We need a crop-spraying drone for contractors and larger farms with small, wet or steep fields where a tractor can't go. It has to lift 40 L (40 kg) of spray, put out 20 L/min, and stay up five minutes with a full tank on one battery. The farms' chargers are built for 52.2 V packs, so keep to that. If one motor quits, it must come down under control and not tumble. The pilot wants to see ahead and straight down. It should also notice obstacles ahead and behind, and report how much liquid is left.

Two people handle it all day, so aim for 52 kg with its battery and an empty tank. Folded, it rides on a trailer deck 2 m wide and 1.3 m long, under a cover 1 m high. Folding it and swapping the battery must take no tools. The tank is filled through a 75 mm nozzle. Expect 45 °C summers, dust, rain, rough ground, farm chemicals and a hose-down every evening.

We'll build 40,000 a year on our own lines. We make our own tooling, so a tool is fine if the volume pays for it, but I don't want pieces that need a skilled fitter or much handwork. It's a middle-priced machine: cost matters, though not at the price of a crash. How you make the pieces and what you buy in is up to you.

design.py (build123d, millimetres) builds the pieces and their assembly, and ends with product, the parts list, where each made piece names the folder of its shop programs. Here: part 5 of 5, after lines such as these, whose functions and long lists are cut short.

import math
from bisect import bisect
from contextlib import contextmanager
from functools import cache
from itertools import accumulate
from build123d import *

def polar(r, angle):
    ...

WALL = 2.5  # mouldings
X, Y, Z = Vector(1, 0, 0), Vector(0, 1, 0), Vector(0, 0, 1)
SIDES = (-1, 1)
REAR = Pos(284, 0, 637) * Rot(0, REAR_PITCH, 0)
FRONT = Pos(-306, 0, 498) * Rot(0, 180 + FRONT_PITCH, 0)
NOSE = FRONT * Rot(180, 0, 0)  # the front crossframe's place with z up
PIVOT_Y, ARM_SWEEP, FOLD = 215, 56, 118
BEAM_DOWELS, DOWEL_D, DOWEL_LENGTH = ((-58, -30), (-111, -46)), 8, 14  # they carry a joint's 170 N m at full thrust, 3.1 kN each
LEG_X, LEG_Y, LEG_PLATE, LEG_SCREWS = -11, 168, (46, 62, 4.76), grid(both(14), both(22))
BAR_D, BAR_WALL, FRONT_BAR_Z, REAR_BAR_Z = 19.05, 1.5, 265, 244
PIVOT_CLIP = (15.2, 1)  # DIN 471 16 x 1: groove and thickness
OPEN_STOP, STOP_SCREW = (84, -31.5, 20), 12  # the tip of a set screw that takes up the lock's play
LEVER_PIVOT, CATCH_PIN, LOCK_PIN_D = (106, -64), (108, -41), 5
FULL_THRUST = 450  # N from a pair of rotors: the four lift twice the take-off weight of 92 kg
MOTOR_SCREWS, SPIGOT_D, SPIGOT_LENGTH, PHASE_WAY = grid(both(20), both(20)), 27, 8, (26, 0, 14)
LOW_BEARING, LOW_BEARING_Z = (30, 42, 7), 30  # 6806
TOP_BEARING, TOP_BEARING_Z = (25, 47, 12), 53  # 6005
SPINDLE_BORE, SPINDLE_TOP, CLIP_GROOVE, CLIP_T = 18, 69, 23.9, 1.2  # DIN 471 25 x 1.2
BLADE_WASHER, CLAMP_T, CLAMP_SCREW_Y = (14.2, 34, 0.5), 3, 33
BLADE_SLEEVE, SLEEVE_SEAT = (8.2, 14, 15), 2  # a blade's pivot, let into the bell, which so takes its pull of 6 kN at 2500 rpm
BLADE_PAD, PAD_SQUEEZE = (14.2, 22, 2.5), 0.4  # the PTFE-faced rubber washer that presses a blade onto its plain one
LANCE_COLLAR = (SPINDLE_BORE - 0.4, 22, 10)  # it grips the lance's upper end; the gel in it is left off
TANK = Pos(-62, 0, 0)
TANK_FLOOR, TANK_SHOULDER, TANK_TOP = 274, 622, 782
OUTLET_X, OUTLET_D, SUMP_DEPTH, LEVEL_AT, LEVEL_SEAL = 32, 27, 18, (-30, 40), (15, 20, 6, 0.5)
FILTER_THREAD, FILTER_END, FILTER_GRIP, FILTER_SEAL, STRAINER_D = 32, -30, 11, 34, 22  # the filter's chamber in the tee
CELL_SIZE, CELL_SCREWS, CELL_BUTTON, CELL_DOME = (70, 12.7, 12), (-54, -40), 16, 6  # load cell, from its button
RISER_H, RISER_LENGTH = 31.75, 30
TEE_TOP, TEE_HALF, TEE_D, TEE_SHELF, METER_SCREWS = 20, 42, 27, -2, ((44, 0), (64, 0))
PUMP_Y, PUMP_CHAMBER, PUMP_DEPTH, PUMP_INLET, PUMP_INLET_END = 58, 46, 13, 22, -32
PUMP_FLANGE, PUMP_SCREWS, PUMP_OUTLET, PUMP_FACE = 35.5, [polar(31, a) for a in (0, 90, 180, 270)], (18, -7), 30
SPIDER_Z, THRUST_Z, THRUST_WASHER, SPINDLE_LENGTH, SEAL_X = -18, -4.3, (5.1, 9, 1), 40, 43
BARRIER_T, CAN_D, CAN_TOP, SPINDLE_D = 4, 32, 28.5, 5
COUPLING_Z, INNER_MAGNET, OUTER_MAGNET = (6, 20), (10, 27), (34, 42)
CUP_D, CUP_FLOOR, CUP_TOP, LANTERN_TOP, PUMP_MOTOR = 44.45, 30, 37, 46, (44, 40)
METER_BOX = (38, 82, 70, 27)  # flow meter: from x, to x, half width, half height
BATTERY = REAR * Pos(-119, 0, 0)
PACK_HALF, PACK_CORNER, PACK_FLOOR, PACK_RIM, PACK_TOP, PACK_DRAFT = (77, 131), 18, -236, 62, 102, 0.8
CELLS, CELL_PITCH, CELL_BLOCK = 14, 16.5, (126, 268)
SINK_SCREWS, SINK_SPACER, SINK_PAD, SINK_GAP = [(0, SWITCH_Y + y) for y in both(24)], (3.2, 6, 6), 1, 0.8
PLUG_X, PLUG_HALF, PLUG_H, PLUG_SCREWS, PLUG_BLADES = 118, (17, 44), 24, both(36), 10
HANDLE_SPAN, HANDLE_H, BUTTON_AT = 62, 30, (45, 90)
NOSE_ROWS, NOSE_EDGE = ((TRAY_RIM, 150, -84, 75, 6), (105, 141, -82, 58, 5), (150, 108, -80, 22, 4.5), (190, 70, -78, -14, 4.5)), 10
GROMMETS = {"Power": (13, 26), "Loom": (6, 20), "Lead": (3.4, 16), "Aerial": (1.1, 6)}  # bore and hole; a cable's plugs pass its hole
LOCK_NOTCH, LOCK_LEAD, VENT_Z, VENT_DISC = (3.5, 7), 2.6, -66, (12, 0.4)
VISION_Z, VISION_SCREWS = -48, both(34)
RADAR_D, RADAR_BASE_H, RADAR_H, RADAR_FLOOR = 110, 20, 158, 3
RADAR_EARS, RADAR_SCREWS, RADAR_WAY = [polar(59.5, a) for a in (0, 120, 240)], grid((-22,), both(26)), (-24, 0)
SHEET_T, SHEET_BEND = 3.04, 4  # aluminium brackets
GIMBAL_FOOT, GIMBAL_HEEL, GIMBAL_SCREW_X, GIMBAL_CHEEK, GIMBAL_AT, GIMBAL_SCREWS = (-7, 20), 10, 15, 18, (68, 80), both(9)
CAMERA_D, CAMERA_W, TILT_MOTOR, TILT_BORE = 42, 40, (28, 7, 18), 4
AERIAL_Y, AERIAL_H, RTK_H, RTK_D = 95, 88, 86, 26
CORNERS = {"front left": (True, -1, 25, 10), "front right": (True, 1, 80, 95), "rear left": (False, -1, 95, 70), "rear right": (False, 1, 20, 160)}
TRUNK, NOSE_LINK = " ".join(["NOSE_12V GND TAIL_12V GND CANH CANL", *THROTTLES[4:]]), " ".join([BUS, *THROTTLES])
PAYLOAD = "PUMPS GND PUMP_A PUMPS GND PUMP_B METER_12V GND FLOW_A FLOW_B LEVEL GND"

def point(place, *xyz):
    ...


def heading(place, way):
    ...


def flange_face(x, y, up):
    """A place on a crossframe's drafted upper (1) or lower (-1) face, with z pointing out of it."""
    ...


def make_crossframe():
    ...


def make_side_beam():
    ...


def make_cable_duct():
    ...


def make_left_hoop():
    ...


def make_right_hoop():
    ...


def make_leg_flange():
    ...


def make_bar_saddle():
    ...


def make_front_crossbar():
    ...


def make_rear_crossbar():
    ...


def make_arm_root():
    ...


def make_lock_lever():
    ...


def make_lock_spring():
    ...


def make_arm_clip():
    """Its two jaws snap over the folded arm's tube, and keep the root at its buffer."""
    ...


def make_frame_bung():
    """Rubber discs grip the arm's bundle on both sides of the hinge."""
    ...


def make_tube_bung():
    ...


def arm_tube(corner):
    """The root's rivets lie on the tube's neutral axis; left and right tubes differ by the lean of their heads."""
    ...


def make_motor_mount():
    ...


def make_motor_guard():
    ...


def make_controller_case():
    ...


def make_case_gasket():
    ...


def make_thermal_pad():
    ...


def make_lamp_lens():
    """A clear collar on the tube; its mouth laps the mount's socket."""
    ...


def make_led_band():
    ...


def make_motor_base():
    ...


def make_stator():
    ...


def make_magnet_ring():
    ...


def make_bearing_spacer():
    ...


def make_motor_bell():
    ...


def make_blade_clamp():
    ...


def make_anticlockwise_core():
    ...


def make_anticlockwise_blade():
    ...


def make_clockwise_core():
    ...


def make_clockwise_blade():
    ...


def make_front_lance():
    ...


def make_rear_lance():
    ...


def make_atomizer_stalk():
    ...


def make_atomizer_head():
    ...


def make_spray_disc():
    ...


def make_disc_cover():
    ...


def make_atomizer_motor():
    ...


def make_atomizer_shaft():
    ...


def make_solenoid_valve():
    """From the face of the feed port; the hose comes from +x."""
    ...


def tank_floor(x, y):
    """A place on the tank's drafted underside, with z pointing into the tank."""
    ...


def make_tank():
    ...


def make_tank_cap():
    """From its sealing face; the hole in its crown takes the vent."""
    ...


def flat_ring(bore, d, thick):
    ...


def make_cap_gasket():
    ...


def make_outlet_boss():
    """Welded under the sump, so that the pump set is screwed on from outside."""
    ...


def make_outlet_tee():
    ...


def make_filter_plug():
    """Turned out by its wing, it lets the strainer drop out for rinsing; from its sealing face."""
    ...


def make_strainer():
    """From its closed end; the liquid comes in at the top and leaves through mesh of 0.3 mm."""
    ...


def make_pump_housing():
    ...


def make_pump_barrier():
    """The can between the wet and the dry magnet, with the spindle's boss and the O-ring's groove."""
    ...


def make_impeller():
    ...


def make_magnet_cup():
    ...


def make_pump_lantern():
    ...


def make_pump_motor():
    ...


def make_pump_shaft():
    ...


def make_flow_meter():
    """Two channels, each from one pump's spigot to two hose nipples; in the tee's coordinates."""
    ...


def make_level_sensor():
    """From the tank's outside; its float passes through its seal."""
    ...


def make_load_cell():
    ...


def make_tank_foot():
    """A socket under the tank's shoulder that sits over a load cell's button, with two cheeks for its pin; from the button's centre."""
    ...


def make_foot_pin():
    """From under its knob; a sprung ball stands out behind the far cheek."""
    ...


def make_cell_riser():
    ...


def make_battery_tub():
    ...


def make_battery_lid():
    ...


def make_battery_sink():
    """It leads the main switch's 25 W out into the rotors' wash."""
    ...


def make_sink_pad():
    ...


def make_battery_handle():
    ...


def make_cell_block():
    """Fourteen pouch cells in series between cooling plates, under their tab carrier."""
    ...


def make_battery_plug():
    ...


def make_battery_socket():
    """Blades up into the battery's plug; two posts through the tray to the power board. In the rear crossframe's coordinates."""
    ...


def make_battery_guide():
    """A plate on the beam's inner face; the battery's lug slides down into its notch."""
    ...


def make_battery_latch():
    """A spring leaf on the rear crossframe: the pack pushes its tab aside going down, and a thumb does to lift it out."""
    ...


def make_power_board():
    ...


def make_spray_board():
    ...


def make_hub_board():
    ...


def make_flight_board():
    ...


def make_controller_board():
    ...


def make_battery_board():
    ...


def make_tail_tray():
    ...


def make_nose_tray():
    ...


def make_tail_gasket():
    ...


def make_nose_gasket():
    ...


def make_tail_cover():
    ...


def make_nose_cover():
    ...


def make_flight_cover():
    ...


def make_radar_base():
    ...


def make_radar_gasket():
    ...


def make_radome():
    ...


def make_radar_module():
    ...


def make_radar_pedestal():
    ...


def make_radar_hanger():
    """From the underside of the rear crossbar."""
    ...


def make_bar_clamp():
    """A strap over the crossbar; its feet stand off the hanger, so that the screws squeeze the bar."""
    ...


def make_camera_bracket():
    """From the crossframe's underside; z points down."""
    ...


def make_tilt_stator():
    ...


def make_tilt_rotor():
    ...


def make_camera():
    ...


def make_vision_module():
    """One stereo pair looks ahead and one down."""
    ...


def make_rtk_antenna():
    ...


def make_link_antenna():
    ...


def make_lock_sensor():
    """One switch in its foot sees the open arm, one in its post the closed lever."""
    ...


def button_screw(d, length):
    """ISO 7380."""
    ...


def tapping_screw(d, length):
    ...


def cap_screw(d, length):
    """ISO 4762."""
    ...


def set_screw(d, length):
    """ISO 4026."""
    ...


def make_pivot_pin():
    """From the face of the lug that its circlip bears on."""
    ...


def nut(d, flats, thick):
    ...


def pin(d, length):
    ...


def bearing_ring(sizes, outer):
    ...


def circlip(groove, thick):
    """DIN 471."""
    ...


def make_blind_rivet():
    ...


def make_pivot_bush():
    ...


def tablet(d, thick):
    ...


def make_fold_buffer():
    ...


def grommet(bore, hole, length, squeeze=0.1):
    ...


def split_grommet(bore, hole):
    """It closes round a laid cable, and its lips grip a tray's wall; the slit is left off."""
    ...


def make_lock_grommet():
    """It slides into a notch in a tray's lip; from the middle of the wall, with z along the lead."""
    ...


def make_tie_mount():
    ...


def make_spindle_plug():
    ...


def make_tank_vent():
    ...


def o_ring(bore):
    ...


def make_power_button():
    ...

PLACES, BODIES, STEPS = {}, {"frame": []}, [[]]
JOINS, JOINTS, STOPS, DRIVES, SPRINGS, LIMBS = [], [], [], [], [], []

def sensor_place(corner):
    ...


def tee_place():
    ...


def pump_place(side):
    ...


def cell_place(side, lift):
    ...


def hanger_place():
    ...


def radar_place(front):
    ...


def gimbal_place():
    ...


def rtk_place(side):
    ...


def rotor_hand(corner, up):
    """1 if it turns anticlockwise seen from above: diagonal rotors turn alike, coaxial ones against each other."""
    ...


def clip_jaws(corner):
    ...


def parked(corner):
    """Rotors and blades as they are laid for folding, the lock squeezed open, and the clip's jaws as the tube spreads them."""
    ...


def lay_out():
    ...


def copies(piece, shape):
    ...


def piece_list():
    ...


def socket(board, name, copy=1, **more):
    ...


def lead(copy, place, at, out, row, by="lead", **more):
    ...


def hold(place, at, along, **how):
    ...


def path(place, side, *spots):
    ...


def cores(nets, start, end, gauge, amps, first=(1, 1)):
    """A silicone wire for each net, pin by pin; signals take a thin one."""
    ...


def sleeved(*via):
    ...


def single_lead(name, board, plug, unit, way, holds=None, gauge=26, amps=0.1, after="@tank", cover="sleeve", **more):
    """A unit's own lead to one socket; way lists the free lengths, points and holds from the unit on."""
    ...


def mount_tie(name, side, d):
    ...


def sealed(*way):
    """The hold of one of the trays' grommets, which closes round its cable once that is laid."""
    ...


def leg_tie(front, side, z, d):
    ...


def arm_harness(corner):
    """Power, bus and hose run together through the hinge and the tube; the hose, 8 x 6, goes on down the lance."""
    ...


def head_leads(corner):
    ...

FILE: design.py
def side_leads(side):
    k = SIDES.index(side)
    for front, board, frame, own in ((True, "Hub board", NOSE, -side), (False, "Spray board", REAR, side)):
        corner = f"{'front' if front else 'rear'} {'left' if side < 0 else 'right'}"
        switch = lead(f"Lock sensor-{list(CORNERS).index(corner) + 1}", sensor_place(corner), (-7, 0, 8), -X, Y, pitch=1.3)
        inside = ((43, 134, 6), (50, 110, 26), (64, 80, 35)) if front else ((41, 134, -6), (44, 112, -27), (62, 80, -38))
        yield single_lead(corner + " lock", board, f"lock {own}", switch, [80, *path(frame, own, (42, 185, 0)), "tray", 115, *path(frame, own, *inside)], {"tray": sealed(front, "lock", own)})
    cell = lead(f"Load cell-{2 * k + 1}", cell_place(side, RISER_H), (CELL_DOME + 1 - CELL_SIZE[0], 0, 6), -X, Y, pitch=1.3)
    way = [75, "beam", 110, *path(NOSE, -side, (-45, 140, 48), (0, 120, 49)), "tray", 120, *path(NOSE, -side, (60, 108, 40), (74, 75, 20))]
    yield single_lead(f"front load cell {k + 1}", "Hub board", f"cell {-side}", cell, way, {"beam": mount_tie("front cell", side, 3), "tray": sealed(True, "cell", -side)})
    cell = lead(f"Load cell-{2 * k + 2}", cell_place(side, 0), (sum(CELL_SCREWS) / 2, side * CELL_SIZE[1] / 2, 5), Y * side, X, pitch=1.3)
    way = [165, *path(cell_place(side, 0), side, (-30, 22, 3), (20, 18, 2)), "beam", 90, "end", 140, *path(REAR, side, (-50, 160, 18), (-38, 146, 40), (-10, 124, 47)),
           "tray", 195, *path(REAR, side, (52, 126, 34), (58, 124, -20), (70, 82, -66))]
    yield single_lead(f"rear load cell {k + 1}", "Spray board", f"cell {side}", cell, way, {"beam": mount_tie("rear cell", side, 3), "end": mount_tie("beam end", side, 3), "tray": sealed(False, "cell", side)})
    mast = lead(f"RTK antenna-{k + 1}", rtk_place(side), (0, -side * 9.6, 18), Y * -side, X, pitch=1.3)
    yield single_lead(f"RTK antenna {k + 1}", "Power board", f"rtk {side}", mast, [75, *path(REAR, side, (5, 116, 57)), "tray", 90, *path(REAR, side, (56, 95, 64), (68, 70, 73))], {"tray": sealed(False, "rtk", side)})
    whip = lead(f"Link antenna-{k + 1}", FRONT * flange_face(LEG_X, side * AERIAL_Y, 1), (9, 0, 21), X, Y)
    yield {"name": f"link antenna {k + 1}", "after": "@tank", "ends": {"unit": whip, "plug": socket("Flight board", f"aerial {-side}", exit=heading(NOSE, -Z))},
           "holds": {"tray": sealed(True, "aerial", -side)}, "runs": [["unit", 32, "tray", 55, *path(FRONT, side, (42, 88, 68)), "plug"]], "cables": [{"kind": "coax", "d": 1.13, "from": "unit", "to": "plug"}]}


def frame_harnesses():
    link = single_lead("tail link", "Spray board", "link", socket("Power board", "link"), [70, *path(REAR, 1, (80, -10, -25))], cover="twisted")
    yield link | {"wires": cores("PUMPS GND +12V>TAIL_12V GND CANH CANL", "plug", "unit", 20, 4)}
    yield single_lead("nose link", "Flight board", "link", socket("Hub board", "link"), [75, *path(NOSE, 1, (72, 44, -14))], gauge=24, amps=1, cover="twisted")
    holds = {"aft": mount_tie("trunk aft", 1, 6), "fore": mount_tie("trunk fore", 1, 6), "tail": sealed(False, "trunk", 1), "nose": sealed(True, "trunk", -1)}
    way = [155, *path(REAR, 1, (84, 26, -14), (84, 66, -30), (58, 90, -48)), "tail", 190, *path(REAR, 1, (-10, 108, -62), (-55, 143, -74)), "aft", 286, "fore", 240,
           *path(FRONT, 1, (-95, 154, 30), (-45, 128, 52)), "nose", 160, *path(FRONT, 1, (68, 104, 38), (90, 56, 14))]
    pairs = [[net, str(k), str(k), wire.split()[-1], amps] for k, (net, _, _, wire, amps) in enumerate(cores(TRUNK, "", "", 22, 2.7), 1)]
    yield {"name": "trunk", "after": "@tank", "ends": {"unit": socket("Power board", "trunk"), "plug": socket("Hub board", "trunk")}, "holds": holds, "runs": [["unit", *way, "plug"]],
           "cables": [{"kind": "10x0.34 twisted-pair cable", "d": GROMMETS["Loom"][0], "from": "unit", "to": "plug", "cores": pairs}]}
    radar = lambda front: lead(f"Radar module-{2 - front}", radar_place(front), (*RADAR_WAY, RADAR_FLOOR), -Z, Y, pitch=1.8)
    way = [160, *path(NOSE, 1, (1, 6, 66), (7, 35, 47), (9, 62, 45), (11, 88, 48)), "tray", 90, *path(NOSE, 1, (58, 90, 53), (68, 66, 54))]
    yield single_lead("front radar", "Hub board", "radar", radar(True), way, {"tray": sealed(True, "radar", 1)}, 24, 1.5)
    way = [228, *path(hanger_place(), 1, (-38, -110, -74), (-22, -160, 10)), "low", 192, "high", 130, *path(REAR, 1, (0, -120, -80), (8, -94, -66)), "tray", 105, *path(REAR, 1, (62, -80, -56), (74, -52, -44))]
    yield single_lead("rear radar", "Spray board", "radar", radar(False), way, {"low": leg_tie(False, -1, 320, 4), "high": leg_tie(False, -1, 500, 4), "tray": sealed(False, "radar", -1)}, 24, 1.5)
    eyes = lead("Vision module-1", NOSE, (NOSE_ROWS[-1][0], 0, VISION_Z), -X, Y, pitch=1.3)
    yield single_lead("vision module", "Flight board", "vision", eyes, [200, *path(NOSE, 1, (150, -22, -46), (115, -10, -44), (85, 42, -52))], amps=0.35, cover="twisted", keyed="red housing")
    motor, foot = gimbal_place(), FRONT * flange_face(*GIMBAL_FOOT, 1)
    yield {"name": "gimbal", "after": "@tank",
           "ends": {"plug": socket("Flight board", "gimbal", fitted_in_place=True), "motor": lead("Tilt stator-1", motor, (0, -TILT_MOTOR[0] / 2, 3.5), -Y, X, "JST GH 4", fitted_in_place=True),
                    "camera": lead("Camera-1", motor, (0, 0, TILT_MOTOR[2] + 8), -Z, X, pins={str(k + 1): point(motor, *polar(0.7, 90 * k), TILT_MOTOR[2] + 8) for k in range(4)})},
           "holds": {"arm": hold(foot, (2, GIMBAL_CHEEK + SHEET_T + 2, 34), Z, tie="Camera bracket-1"), "tray": sealed(True, "gimbal", -1)},
           "runs": [["camera", 140, *path(foot, 1, (68, 24, 80), (56, 40, 78), (15, 30, 62)), "arm"], ["motor", 95, *path(foot, 1, (62, 18, 52), (40, 25, 52), (12, 24, 52)), "arm"],
                    {"via": ["arm", 80, *path(FRONT, 1, (-2, 54, 54), (8, 80, 64)), "tray", 90, *path(FRONT, 1, (54, 82, 60), (68, 60, 49)), "plug"], "cover": "twisted"}],
           "wires": cores("GIMBAL_12V GND CANH CANL", "plug", "motor", 28, 0.2) + cores("GIMBAL_12V GND VIDEO+ VIDEO-", "plug", "camera", 28, 0.2, (5, 1))}


def payload_harnesses():
    """The tank's own harness ends in a sealed plug by the rear right leg, so that the tank lifts out with it."""
    tee, level_switch, parting = tee_place(), TANK * tank_floor(*LEVEL_AT), leg_tie(False, 1, 395, 26)
    half = lambda way, other: {"by": "M17 12", "at": parting["at"], "out": parting["along"] * way, "row": X, "mates": other + ".joint"}
    way = [75, "high", 115, *path(REAR, 1, (-2, 122, -88), (6, 96, -80)), "tray", 125, *path(REAR, 1, (64, 84, -70), (82, 54, -48))]
    yield {"name": "payload lead", "after": "@tank", "ends": {"plug": socket("Spray board", "payload", fitted_in_place=True), "joint": half(1, "payload")},
           "holds": {"high": leg_tie(False, 1, 510, 6), "tray": sealed(False, "payload", 1)}, "runs": [sleeved("joint", *way, "plug")], "wires": cores(PAYLOAD, "plug", "joint", 22, 2)}
    ends = {"joint": half(-1, "payload lead"), "meter": lead("Flow meter-1", tee, (METER_BOX[1], 0, 14), X, Y, pitch=1.5), "level": lead("Level sensor-1", level_switch, (0, 0, -9), -Z, Y, pitch=4)}
    holds = {"fork": hold(tee, (140, 20, -22), X)}
    runs = [sleeved("meter", 80, "fork"), sleeved("level", 280, *path(tee, 1, (-55, 38, -14), (0, 34, -44), (90, 22, -38)), "fork"),
            {"via": ["fork", 375, *path(tee, 1, (260, 80, -5), (385, 150, 55)), "joint"], "cover": "braid"}]
    wires = cores("METER_12V GND FLOW_A FLOW_B", "joint", "meter", 26, 0.1, (7, 1)) + cores("LEVEL GND", "joint", "level", 26, 0.01, (11, 1))
    for k, (side, pump, letter) in enumerate(((-1, "left", "A"), (1, "right", "B"))):
        ends[pump] = lead(f"Pump motor-{k + 1}", pump_place(side), (PUMP_MOTOR[0] / 2, 0, LANTERN_TOP + PUMP_MOTOR[1] - 5.5), X, Y, pitch=1.8)
        runs.append({"via": [pump, 220 - 15 * side, *path(tee, side, (62, 136, 4), (92, 105, -12), (108, 45, -24)), "fork"], "cover": "braid"})
        wires += cores(f"PUMPS GND PUMP_{letter}", "joint", pump, 22, 2, (3 * k + 1, 1))
    yield {"name": "payload", "after": "@tank", "ends": ends, "holds": holds, "runs": runs, "wires": wires}


def battery_leads():
    board, back = "Battery board", PLUG_X - PLUG_HALF[0]
    inside = lambda name, unit, way, **more: single_lead("battery " + name, board, name, unit, way, after=board + "-1", cover="twisted", **more)
    for name, side in (("plus", 1), ("minus", -1)):
        blades = lead("Battery plug-1", BATTERY, (back, side * 22, PACK_RIM + 15), -X, Y, "solder", pitch=9)
        yield inside(name, blades, [145, *path(BATTERY, side, (60, 22, 80), (15, 22, 86), (-8, 22, 72))], gauge=6, amps=77)
    yield inside("bus", lead("Battery plug-1", BATTERY, (back, 0, PACK_RIM + 15), -X, Y, "solder", pitch=2.5), [160, *path(BATTERY, 1, (40, 0, 70), (-15, 0, 84))])
    yield inside("button", lead("Power button-1", BATTERY, (*BUTTON_AT, PACK_TOP - 18), -Z, Y, pitch=2.5), [110, *path(BATTERY, 1, (54, 92, 64), (62, 70, 66), (48, 58, 76))])
    taps = lead("Cell block-1", BATTERY, (0, 110, PACK_FLOOR + WALL + CELL_BLOCK[1]), Z, X, pitch=2)
    yield inside("balance", taps, []) | {"runs": [["unit", 85, *path(BATTERY, 1, (0, 112, 66), (0, 99, 80)), "plug"]]}


def harnesses():
    return [*(one for corner in CORNERS for one in head_leads(corner)), *map(arm_harness, CORNERS), *frame_harnesses(), *payload_harnesses(),
            *(one for side in SIDES for one in side_leads(side)), *battery_leads()]


def show():
    work = {f"{corner} {deck} rotor": 1440 * rotor_hand(corner, up) for corner in CORNERS for deck, up in (("upper", 1), ("lower", -1))}
    laid = {name: value + work.get(name, 0) for corner in CORNERS for name, value in parked(corner).items()}
    work |= {corner + " disc": -3600 for corner in CORNERS} | {"left pump": -2880, "right pump": -2880, "camera tilt": 10}
    return [{"move": {"camera tilt": 80}, "seconds": 0.5}, {"move": work, "seconds": 3, "steady": True}, {"move": laid, "seconds": 1},
            *({"move": {f"{end} {side} arm": FOLD for side in ("left", "right")}, "seconds": 1} for end in ("front", "rear")),
            {"move": {jaw: 0 for corner in CORNERS for jaw in clip_jaws(corner)}, "seconds": 0.2}]


if __name__ == "__main__":
    lay_out()
    assembly = Compound(children=[
        *copies("Crossframe", make_crossframe()),  # Crossframe
        *copies("Side beam", make_side_beam()),  # Side beam
        *copies("Cable duct", make_cable_duct()),  # Cable duct
        *copies("Left hoop", make_left_hoop()),  # Left hoop
        *copies("Right hoop", make_right_hoop()),  # Right hoop
        *copies("Leg flange", make_leg_flange()),  # Leg flange
        *copies("Bar saddle", make_bar_saddle()),  # Bar saddle
        *copies("Front crossbar", make_front_crossbar()),  # Front crossbar
        *copies("Rear crossbar", make_rear_crossbar()),  # Rear crossbar
        *copies("Arm root", make_arm_root()),  # Arm root
        *copies("Lock lever", make_lock_lever()),  # Lock lever
        *copies("Lock spring", make_lock_spring()),  # Lock spring
        *copies("Arm clip", make_arm_clip()),  # Arm clip
        *copies("Frame bung", make_frame_bung()),  # Frame bung
        *copies("Tube bung", make_tube_bung()),  # Tube bung
        *copies("Motor mount", make_motor_mount()),  # Motor mount
        *copies("Motor guard", make_motor_guard()),  # Motor guard
        *copies("Controller case", make_controller_case()),  # Controller case
        *copies("Controller board", make_controller_board()),  # Controller board
        *copies("Thermal pad", make_thermal_pad()),  # Thermal pad
        *copies("Case gasket", make_case_gasket()),  # Case gasket
        *copies("Red lamp lens", make_lamp_lens()),  # Red lamp lens
        *copies("Green lamp lens", make_lamp_lens()),  # Green lamp lens
        *copies("Motor base", make_motor_base()),  # Motor base
        *copies("Motor bell", make_motor_bell()),  # Motor bell
        *copies("Bearing spacer", make_bearing_spacer()),  # Bearing spacer
        *copies("Blade clamp", make_blade_clamp()),  # Blade clamp
        *copies("Anticlockwise blade", make_anticlockwise_blade()),  # Anticlockwise blade
        *copies("Clockwise blade", make_clockwise_blade()),  # Clockwise blade
        *copies("Anticlockwise blade core", make_anticlockwise_core()),  # Anticlockwise blade core
        *copies("Clockwise blade core", make_clockwise_core()),  # Clockwise blade core
        *copies("Front lance", make_front_lance()),  # Front lance
        *copies("Rear lance", make_rear_lance()),  # Rear lance
        *copies("Atomizer stalk", make_atomizer_stalk()),  # Atomizer stalk
        *copies("Atomizer head", make_atomizer_head()),  # Atomizer head
        *copies("Spray disc", make_spray_disc()),  # Spray disc
        *copies("Disc cover", make_disc_cover()),  # Disc cover
        *copies("Tank", make_tank()),  # Tank
        *copies("Tank foot", make_tank_foot()),  # Tank foot
        *copies("Tank cap", make_tank_cap()),  # Tank cap
        *copies("Cap gasket", make_cap_gasket()),  # Cap gasket
        *copies("Outlet boss", make_outlet_boss()),  # Outlet boss
        *copies("Outlet tee", make_outlet_tee()),  # Outlet tee
        *copies("Filter plug", make_filter_plug()),  # Filter plug
        *copies("Pump housing", make_pump_housing()),  # Pump housing
        *copies("Pump barrier", make_pump_barrier()),  # Pump barrier
        *copies("Impeller", make_impeller()),  # Impeller
        *copies("Magnet cup", make_magnet_cup()),  # Magnet cup
        *copies("Pump lantern", make_pump_lantern()),  # Pump lantern
        *copies("Cell riser", make_cell_riser()),  # Cell riser
        *copies("Battery tub", make_battery_tub()),  # Battery tub
        *copies("Battery lid", make_battery_lid()),  # Battery lid
        *copies("Battery handle", make_battery_handle()),  # Battery handle
        *copies("Battery board", make_battery_board()),  # Battery board
        *copies("Battery guide", make_battery_guide()),  # Battery guide
        *copies("Battery latch", make_battery_latch()),  # Battery latch
        *copies("Battery sink", make_battery_sink()),  # Battery sink
        *copies("Sink pad", make_sink_pad()),  # Sink pad
        *copies("Tail tray", make_tail_tray()),  # Tail tray
        *copies("Nose tray", make_nose_tray()),  # Nose tray
        *copies("Tail gasket", make_tail_gasket()),  # Tail gasket
        *copies("Nose gasket", make_nose_gasket()),  # Nose gasket
        *copies("Tail cover", make_tail_cover()),  # Tail cover
        *copies("Nose cover", make_nose_cover()),  # Nose cover
        *copies("Power board", make_power_board()),  # Power board
        *copies("Spray board", make_spray_board()),  # Spray board
        *copies("Hub board", make_hub_board()),  # Hub board
        *copies("Flight board", make_flight_board()),  # Flight board
        *copies("Flight cover", make_flight_cover()),  # Flight cover
        *copies("Radar base", make_radar_base()),  # Radar base
        *copies("Radar gasket", make_radar_gasket()),  # Radar gasket
        *copies("Radome", make_radome()),  # Radome
        *copies("Radar pedestal", make_radar_pedestal()),  # Radar pedestal
        *copies("Radar hanger", make_radar_hanger()),  # Radar hanger
        *copies("Bar clamp", make_bar_clamp()),  # Bar clamp
        *copies("Camera bracket", make_camera_bracket()),  # Camera bracket
        *copies("Front left arm tube", arm_tube("front left")),  # Front left arm tube
        *copies("Front right arm tube", arm_tube("front right")),  # Front right arm tube
        *copies("Rear left arm tube", arm_tube("rear left")),  # Rear left arm tube
        *copies("Rear right arm tube", arm_tube("rear right")),  # Rear right arm tube
        *copies("Stator", make_stator()),  # Stator
        *copies("Magnet ring", make_magnet_ring()),  # Magnet ring
        *copies("Lower bearing outer ring", bearing_ring(LOW_BEARING, True)),  # Lower bearing outer ring
        *copies("Lower bearing inner ring", bearing_ring(LOW_BEARING, False)),  # Lower bearing inner ring
        *copies("Upper bearing outer ring", bearing_ring(TOP_BEARING, True)),  # Upper bearing outer ring
        *copies("Upper bearing inner ring", bearing_ring(TOP_BEARING, False)),  # Upper bearing inner ring
        *copies("Circlip", circlip(CLIP_GROOVE, CLIP_T)),  # Circlip
        *copies("Blade washer", flat_ring(*BLADE_WASHER)),  # Blade washer
        *copies("Blade pad", flat_ring(*BLADE_PAD)),  # Blade pad
        *copies("Blade sleeve", flat_ring(*BLADE_SLEEVE)),  # Blade sleeve
        *copies("Blade bolt", cap_screw(8, 30)),  # Blade bolt
        *copies("Pivot pin", make_pivot_pin()),  # Pivot pin
        *copies("Pivot circlip", circlip(*PIVOT_CLIP)),  # Pivot circlip
        *copies("Beam dowel", pin(DOWEL_D, DOWEL_LENGTH)),  # Beam dowel
        *copies("Stop screw", set_screw(6, STOP_SCREW)),  # Stop screw
        *copies("Stop nut", nut(6, 10, 3)),  # Stop nut
        *copies("Pivot bush", make_pivot_bush()),  # Pivot bush
        *copies("Catch pin", pin(LOCK_PIN_D, 20)),  # Catch pin
        *copies("Lever pin", pin(LOCK_PIN_D, 20)),  # Lever pin
        *copies("Pump spindle", pin(SPINDLE_D, SPINDLE_LENGTH)),  # Pump spindle
        *copies("Thrust washer", flat_ring(*THRUST_WASHER)),  # Thrust washer
        *copies("Lock magnet", tablet(6, 3)),  # Lock magnet
        *copies("Lever magnet", tablet(4, 3)),  # Lever magnet
        *copies("Lock sensor", make_lock_sensor()),  # Lock sensor
        *copies("Fold buffer", make_fold_buffer()),  # Fold buffer
        *copies("Blind rivet", make_blind_rivet()),  # Blind rivet
        *copies("Tube insert", flat_ring(6, BAR_D - 2 * BAR_WALL, 16)),  # Tube insert
        *copies("LED band", make_led_band()),  # LED band
        *copies("Motor grommet", grommet(11, PHASE_WAY[2], 10.5)),  # Motor grommet
        *copies("Camera grommet", grommet(3.6, TILT_BORE + 1, 3)),  # Camera grommet
        *copies("Power grommet", split_grommet(*GROMMETS["Power"])),  # Power grommet
        *copies("Loom grommet", split_grommet(*GROMMETS["Loom"])),  # Loom grommet
        *copies("Lead grommet", split_grommet(*GROMMETS["Lead"])),  # Lead grommet
        *copies("Aerial grommet", split_grommet(*GROMMETS["Aerial"])),  # Aerial grommet
        *copies("Lock grommet", make_lock_grommet()),  # Lock grommet
        *copies("Tray vent", tablet(*VENT_DISC)),  # Tray vent
        *copies("Radar vent", tablet(*VENT_DISC)),  # Radar vent
        *copies("Mount vent", tablet(*VENT_DISC)),  # Mount vent
        *copies("Tie mount", make_tie_mount()),  # Tie mount
        *copies("Spindle plug", make_spindle_plug()),  # Spindle plug
        *copies("Lance nut", nut(18, 22, 5)),  # Lance nut
        *copies("Lance collar", flat_ring(*LANCE_COLLAR)),  # Lance collar
        *copies("Atomizer motor", make_atomizer_motor()),  # Atomizer motor
        *copies("Atomizer shaft", make_atomizer_shaft()),  # Atomizer shaft
        *copies("Solenoid valve", make_solenoid_valve()),  # Solenoid valve
        *copies("Pump motor", make_pump_motor()),  # Pump motor
        *copies("Pump shaft", make_pump_shaft()),  # Pump shaft
        *copies("Impeller magnet", flat_ring(*INNER_MAGNET, COUPLING_Z[1] - COUPLING_Z[0])),  # Impeller magnet
        *copies("Drive magnet", flat_ring(*OUTER_MAGNET, COUPLING_Z[1] - COUPLING_Z[0])),  # Drive magnet
        *copies("Pump O-ring", o_ring(48)),  # Pump O-ring
        *copies("Outlet O-ring", o_ring(10.2)),  # Outlet O-ring
        *copies("Filter O-ring", o_ring(FILTER_SEAL)),  # Filter O-ring
        *copies("Strainer", make_strainer()),  # Strainer
        *copies("Flow meter", make_flow_meter()),  # Flow meter
        *copies("Level sensor", make_level_sensor()),  # Level sensor
        *copies("Level seal", grommet(*LEVEL_SEAL)),  # Level seal
        *copies("Foot pin", make_foot_pin()),  # Foot pin
        *copies("Clamp nut", nut(4, 7, 3.2)),  # Clamp nut
        *copies("Tank vent", make_tank_vent()),  # Tank vent
        *copies("Load cell", make_load_cell()),  # Load cell
        *copies("Cell block", make_cell_block()),  # Cell block
        *copies("Battery plug", make_battery_plug()),  # Battery plug
        *copies("Battery socket", make_battery_socket()),  # Battery socket
        *copies("Power button", make_power_button()),  # Power button
        *copies("Button nut", nut(16, 19, 3)),  # Button nut
        *copies("Sink spacer", flat_ring(*SINK_SPACER)),  # Sink spacer
        *copies("Radar module", make_radar_module()),  # Radar module
        *copies("Tilt stator", make_tilt_stator()),  # Tilt stator
        *copies("Tilt rotor", make_tilt_rotor()),  # Tilt rotor
        *copies("Camera", make_camera()),  # Camera
        *copies("Vision module", make_vision_module()),  # Vision module
        *copies("RTK antenna", make_rtk_antenna()),  # RTK antenna
        *copies("Link antenna", make_link_antenna()),  # Link antenna
        *copies("Screw M3x8", button_screw(3, 8)),  # Screw M3x8
        *copies("Screw M3x10", button_screw(3, 10)),  # Screw M3x10
        *copies("Screw M3x16", button_screw(3, 16)),  # Screw M3x16
        *copies("Screw M4x8", button_screw(4, 8)),  # Screw M4x8
        *copies("Screw M4x10", button_screw(4, 10)),  # Screw M4x10
        *copies("Screw M4x12", button_screw(4, 12)),  # Screw M4x12
        *copies("Screw M5x10", button_screw(5, 10)),  # Screw M5x10
        *copies("Screw M5x25", button_screw(5, 25)),  # Screw M5x25
        *copies("Screw M6x10", button_screw(6, 10)),  # Screw M6x10
        *copies("Screw M6x40", button_screw(6, 40)),  # Screw M6x40
        *copies("Tapping screw 2.9", tapping_screw(2.9, 9.5)),  # Tapping screw 2.9
        *copies("Tapping screw 3.5", tapping_screw(3.5, 16)),  # Tapping screw 3.5
        *copies("Tapping screw 4.2", tapping_screw(4.2, 13)),  # Tapping screw 4.2
        *copies("Outlet screw", tapping_screw(4.2, 16)),  # Outlet screw
        *copies("Cell screw", tapping_screw(4.2, 19)),  # Cell screw
        *copies("Riser screw", tapping_screw(4.2, 50)),  # Riser screw
    ])

    product = {
        "name": "Crop-spraying drone, 40 L, eight coaxial rotors",
        "yearly": 40000,
        "pieces": piece_list(),
        "bodies": BODIES,
        "joins": JOINS,
        "joints": JOINTS,
        "stops": STOPS,
        "springs": SPRINGS,
        "limbs": LIMBS,
        "drives": DRIVES,
        "tools": [{"on": "Tank-1", "at": point(TANK, 0, 0, (TANK_FLOOR + TANK_TOP) / 2), "payload_kg": 40}],
        "balances": True,
        "tolerances": {"together": [["Side beam", "Crossframe"]]},
        "harnesses": harnesses(),
        "order": [{"put": STEPS[0][0]["put"]}, *STEPS[0][1:]],
        "show": show(),
        "carries": [{"on": ["Tank-1"], "newtons": 400}],
        "spec": {"grams": 52000, "size": [None, None, 820], "volts": 52.2,  # with its battery, the tank empty
                 "loads": [{"on": f"Motor mount-{n}", "newtons": FULL_THRUST, "way": heading(at, Z), "at": at.position} for n, at in enumerate(PLACES["Motor mount"], 1)],
                 "flows": [{"of": "water", "bar": 1, "in": point(tee_place(), 0, 0, TEE_TOP - 3), "out": point(tee_place(), METER_BOX[1] + 3, PUMP_Y + PUMP_OUTLET[1], 0), "bore": 3}]},
    }
